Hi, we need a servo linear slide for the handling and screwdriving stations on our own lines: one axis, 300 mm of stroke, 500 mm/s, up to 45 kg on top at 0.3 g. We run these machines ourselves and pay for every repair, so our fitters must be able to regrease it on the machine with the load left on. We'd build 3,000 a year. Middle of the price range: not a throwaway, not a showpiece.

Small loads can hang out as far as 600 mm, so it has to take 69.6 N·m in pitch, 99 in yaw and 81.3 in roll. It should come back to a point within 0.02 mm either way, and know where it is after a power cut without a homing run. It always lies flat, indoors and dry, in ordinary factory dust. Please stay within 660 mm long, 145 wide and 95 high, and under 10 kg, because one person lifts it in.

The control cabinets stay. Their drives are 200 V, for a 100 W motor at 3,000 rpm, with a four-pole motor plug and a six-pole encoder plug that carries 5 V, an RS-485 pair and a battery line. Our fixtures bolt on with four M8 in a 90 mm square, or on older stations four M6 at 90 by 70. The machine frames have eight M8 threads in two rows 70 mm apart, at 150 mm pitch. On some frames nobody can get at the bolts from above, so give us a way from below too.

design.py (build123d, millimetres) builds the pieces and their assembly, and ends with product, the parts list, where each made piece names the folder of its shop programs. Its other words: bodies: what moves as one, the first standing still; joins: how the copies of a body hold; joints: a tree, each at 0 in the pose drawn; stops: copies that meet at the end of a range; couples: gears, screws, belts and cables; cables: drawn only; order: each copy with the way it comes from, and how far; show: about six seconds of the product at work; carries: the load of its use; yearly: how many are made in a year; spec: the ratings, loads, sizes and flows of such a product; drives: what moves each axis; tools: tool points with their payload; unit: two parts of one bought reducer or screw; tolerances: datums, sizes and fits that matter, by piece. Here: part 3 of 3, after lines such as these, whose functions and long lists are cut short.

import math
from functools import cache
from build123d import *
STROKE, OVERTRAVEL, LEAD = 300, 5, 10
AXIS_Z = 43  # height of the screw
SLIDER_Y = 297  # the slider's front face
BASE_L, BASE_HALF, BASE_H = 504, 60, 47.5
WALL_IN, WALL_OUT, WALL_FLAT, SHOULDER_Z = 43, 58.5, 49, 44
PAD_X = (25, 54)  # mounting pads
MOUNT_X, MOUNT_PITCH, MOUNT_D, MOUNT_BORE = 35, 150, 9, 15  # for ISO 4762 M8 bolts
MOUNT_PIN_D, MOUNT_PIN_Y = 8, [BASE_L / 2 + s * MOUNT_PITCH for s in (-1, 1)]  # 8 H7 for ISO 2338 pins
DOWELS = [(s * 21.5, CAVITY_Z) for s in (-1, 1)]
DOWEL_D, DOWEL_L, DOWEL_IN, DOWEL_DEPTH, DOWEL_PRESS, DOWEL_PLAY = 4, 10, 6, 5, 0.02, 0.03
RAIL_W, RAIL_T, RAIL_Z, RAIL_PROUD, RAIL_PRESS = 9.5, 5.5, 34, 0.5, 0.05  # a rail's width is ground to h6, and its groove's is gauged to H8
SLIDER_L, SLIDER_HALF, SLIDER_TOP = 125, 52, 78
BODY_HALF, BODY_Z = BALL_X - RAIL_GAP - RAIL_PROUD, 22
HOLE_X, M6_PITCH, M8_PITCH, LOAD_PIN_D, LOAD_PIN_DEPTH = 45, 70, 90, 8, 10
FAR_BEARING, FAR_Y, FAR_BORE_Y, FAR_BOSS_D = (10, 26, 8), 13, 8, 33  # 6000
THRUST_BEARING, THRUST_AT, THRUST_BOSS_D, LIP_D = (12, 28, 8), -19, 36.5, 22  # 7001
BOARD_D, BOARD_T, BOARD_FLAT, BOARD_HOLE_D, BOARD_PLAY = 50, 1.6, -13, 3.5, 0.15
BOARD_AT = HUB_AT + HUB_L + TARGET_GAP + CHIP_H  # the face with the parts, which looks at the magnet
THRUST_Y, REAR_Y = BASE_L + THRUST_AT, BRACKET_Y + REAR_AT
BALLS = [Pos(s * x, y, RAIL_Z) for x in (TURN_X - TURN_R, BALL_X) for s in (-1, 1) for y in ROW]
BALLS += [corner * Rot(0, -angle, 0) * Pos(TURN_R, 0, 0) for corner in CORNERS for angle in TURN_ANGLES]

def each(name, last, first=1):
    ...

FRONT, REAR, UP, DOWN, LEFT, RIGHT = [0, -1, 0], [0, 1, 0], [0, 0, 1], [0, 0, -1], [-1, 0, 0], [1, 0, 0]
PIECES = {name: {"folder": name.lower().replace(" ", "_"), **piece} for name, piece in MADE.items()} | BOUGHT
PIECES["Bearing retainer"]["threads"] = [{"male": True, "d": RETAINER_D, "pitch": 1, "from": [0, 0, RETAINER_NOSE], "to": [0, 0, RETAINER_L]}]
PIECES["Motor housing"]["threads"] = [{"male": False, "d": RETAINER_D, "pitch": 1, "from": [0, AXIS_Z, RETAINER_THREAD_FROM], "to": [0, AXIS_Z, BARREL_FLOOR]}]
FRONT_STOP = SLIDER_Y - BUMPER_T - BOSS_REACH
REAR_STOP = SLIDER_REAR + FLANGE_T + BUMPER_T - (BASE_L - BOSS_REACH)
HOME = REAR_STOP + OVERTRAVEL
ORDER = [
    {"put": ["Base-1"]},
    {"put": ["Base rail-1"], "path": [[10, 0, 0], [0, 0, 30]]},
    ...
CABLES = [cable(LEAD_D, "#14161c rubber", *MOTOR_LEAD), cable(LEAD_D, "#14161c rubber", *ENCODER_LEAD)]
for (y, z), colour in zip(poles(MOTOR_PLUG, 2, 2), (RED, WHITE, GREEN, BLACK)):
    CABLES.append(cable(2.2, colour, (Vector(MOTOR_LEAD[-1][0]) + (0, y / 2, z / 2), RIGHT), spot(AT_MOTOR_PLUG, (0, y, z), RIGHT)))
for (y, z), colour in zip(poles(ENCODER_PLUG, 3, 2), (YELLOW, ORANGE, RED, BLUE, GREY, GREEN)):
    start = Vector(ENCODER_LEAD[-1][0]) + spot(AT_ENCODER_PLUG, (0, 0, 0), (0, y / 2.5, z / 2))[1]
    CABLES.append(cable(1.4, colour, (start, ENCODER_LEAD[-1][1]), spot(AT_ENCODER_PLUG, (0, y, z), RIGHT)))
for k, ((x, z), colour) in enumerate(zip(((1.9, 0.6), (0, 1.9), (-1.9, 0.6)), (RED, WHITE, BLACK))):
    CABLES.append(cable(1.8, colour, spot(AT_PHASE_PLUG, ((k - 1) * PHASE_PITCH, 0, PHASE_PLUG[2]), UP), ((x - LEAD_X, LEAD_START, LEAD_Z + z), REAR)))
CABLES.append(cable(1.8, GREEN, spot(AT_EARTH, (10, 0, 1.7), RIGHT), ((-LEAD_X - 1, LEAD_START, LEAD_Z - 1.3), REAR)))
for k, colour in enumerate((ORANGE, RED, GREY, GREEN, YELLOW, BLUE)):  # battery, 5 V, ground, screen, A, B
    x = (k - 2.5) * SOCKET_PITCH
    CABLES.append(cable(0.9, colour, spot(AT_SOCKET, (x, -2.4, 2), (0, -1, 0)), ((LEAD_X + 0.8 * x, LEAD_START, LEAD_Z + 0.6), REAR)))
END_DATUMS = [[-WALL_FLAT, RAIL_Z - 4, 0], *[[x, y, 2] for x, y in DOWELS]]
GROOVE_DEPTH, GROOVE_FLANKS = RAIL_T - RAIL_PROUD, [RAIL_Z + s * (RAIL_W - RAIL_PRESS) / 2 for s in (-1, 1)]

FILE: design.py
TOLERANCES = {
    "Motor housing": {"datums": END_DATUMS, "features": [{"at": [0, AXIS_Z, THRUST_AT + 5], "size": "H7", "position": 0.05, "ra": 0.8}]},
    "Front cover": {"datums": [[-WALL_OUT + 1, RAIL_Z - 4, 0], *END_DATUMS[1:]], "features": [{"at": [0, AXIS_Z, -FAR_Y], "size": "H7", "position": 0.05, "ra": 0.8}]},
    "Base": {"datums": [[sum(PAD_X) / 2, 0, BASE_L / 2], *[[MOUNT_X, 3, y] for y in MOUNT_PIN_Y]],
             "features": [{"at": [s * (WALL_IN + GROOVE_DEPTH), RAIL_Z, BASE_L / 2], "place": 0.025} for s in (-1, 1)]
             + [{"at": [s * (WALL_IN + GROOVE_DEPTH / 2), y, BASE_L / 2], "place": 0.025} for s in (-1, 1) for y in GROOVE_FLANKS]
             + [{"at": [x, y, z], "size": "H7", "position": 0.1} for x, y in DOWELS for z in (DOWEL_IN / 2, BASE_L - DOWEL_IN / 2)]},
    "Rear bracket": {"features": [{"at": [0, (BOARD_D + BOARD_PLAY) / 2, BOARD_AT + BOARD_T / 2], "size": "H9", "position": 0.1}]},
    "Slider": {"features": [{"at": [s * (BODY_HALF - GROOVE_DEPTH), RAIL_Z, SLIDER_L / 2], "place": 0.02} for s in (-1, 1)]
               + [{"at": [s * (BODY_HALF - GROOVE_DEPTH / 2), y, SLIDER_L / 2], "place": 0.02} for s in (-1, 1) for y in GROOVE_FLANKS]},
}

TOOL_POINT = Vector(0, SLIDER_Y + SLIDER_L / 2, SLIDER_TOP)
PITCH_MOMENT, YAW_MOMENT, ROLL_MOMENT, OVERHANG = 69.6, 99, 81.3, 600  # the guide's ratings in N m, and the longest arm of a load

product = {
    "name": "Single-axis ball screw slider robot",
    "yearly": 3000,
    "pieces": PIECES,
    "bodies": {
        "frame": ["Base-1"],
        # The balls travel with the slider, but also roll and circulate in it
        "slider": ["Slider-1", "Ball nut-1", *each("Slider rail", 2), *each("Guide ball", len(BALLS)), *each("Turnaround", 4), *each("Return guide", 4),
                   *each("Lubricator case", 4), *each("Guide lubricator", 4), *each("Lubricator spring", 4), *each("Lubricator plate", 4), *each("Collar", 8),
                   *each("Turnaround screw, thread lock", 8), *each("Load screw", 4), *each("Flange screw, thread lock", 3),
                   *each("Screw lubricator", 2), *each("Garter spring", 2), "Grease nipple-1", "Front bumper-1", "Bumper-1"],
        "screw": ["Ball screw shaft-1", *each("Thrust bearing inner ring", 2), "Rear bearing inner ring-1", "Far bearing inner ring-1", "E-clip-1", "Rotor key-1",
                  "Rotor sleeve-1", "Motor rotor-1", "Locknut, thread lock-1", "Encoder hub-1", "Hub set screw, thread lock-1", "Encoder magnet-1"]},
    "joins": [
        *[[copy, "Base-1", "press"] for copy in each("Base rail", 2) + each("Dowel", 2) + each("Diamond pin", 2)],
        *[[copy, "Slider-1", "press"] for copy in each("Slider rail", 2)],
        ["Front bumper-1", "Slider-1", "snap"], ["Bumper-1", "Ball nut-1", "snap"],
        # The journals are ground to k5 and the keyway is cut to P9; both are drawn size on size
        *[[copy, "Ball screw shaft-1", "press"] for copy in ("Rear bearing inner ring-1", "Far bearing inner ring-1", "Rotor key-1")],
        ["E-clip-1", "Ball screw shaft-1", "snap"], ["Motor stator-1", "Motor housing-1", "glue"], ["Motor rotor-1", "Rotor sleeve-1", "glue"],
        ["Encoder magnet-1", "Encoder hub-1", "glue"], ["Board socket-1", "Encoder board-1", "solder"],
        ["Board plug-1", "Board socket-1", "snap"], ["Phase plug-1", "Stator socket-1", "snap"], *[[copy, "Encoder cap-1", "snap"] for copy in each("Grommet", 2)]],
    "joints": [
        {"name": "slide", "type": "slide", "on": "frame", "moves": "slider", "at": [0, SLIDER_Y + SLIDER_L / 2, RAIL_Z], "axis": FRONT, "range": [REAR_STOP, FRONT_STOP]},
        {"name": "screw", "type": "hinge", "on": "frame", "moves": "screw", "at": [0, THRUST_Y + THRUST_BEARING[2], AXIS_Z], "axis": REAR}],
    "stops": [{"joint": "slide", "at": FRONT_STOP, "between": ["Front bumper-1", "Front cover-1"]},
              {"joint": "slide", "at": REAR_STOP, "between": ["Bumper-1", "Motor housing-1"]}],
    "couples": [{"follows": "screw", "drive": "slide", "ratio": 360 / LEAD, "between": ["Ball screw shaft-1", "Ball nut-1"], "unit": True}],
    # The servo's 0.32 N m and 3,000 rpm, through the screw at 85 % efficiency; it gives three times its rated torque at peak.
    "drives": [{"joint": "slide", "by": ["Motor stator-1", "Motor rotor-1"], "rated": 169.5, "peak": 508, "speed": 500, "brake": False}],
    "tools": [{"on": "Slider-1", "at": list(TOOL_POINT), "payload_kg": 45}],
    "cables": CABLES,
    "order": ORDER,
    "show": [{"move": {"slide": HOME + STROKE}, "seconds": 1.5}, {"move": {"slide": HOME + STROKE / 2}, "seconds": 0.8},
             {"move": {"slide": HOME + 0.8 * STROKE}, "seconds": 0.7}, {"move": {"slide": HOME}, "seconds": 1.4},
             {"move": {"slide": HOME + STROKE / 2}, "seconds": 0.8}, {"move": {"slide": 0}, "seconds": 0.8}],
    "tolerances": TOLERANCES,
    "carries": [{"on": ["Slider-1"], "newtons": 441}],
    "spec": {"grams": 8360, "volts": 200, "watts": 100, "rpm": 3000, "mates": [["Slider-1", f"holes {M8_PITCH}"], ["Slider-1", "M8"]],
             "loads": [{"on": "Slider-1", "newtons": 508, "way": REAR, "at": list(TOOL_POINT)},
                       *[{"on": "Slider-1", "newtons": round(1000 * moment / OVERHANG), "way": way, "at": list(TOOL_POINT + Vector(arm) * OVERHANG)}
                         for moment, way, arm in ((PITCH_MOMENT, DOWN, FRONT), (YAW_MOMENT, RIGHT, FRONT), (ROLL_MOMENT, DOWN, RIGHT))]]},
}
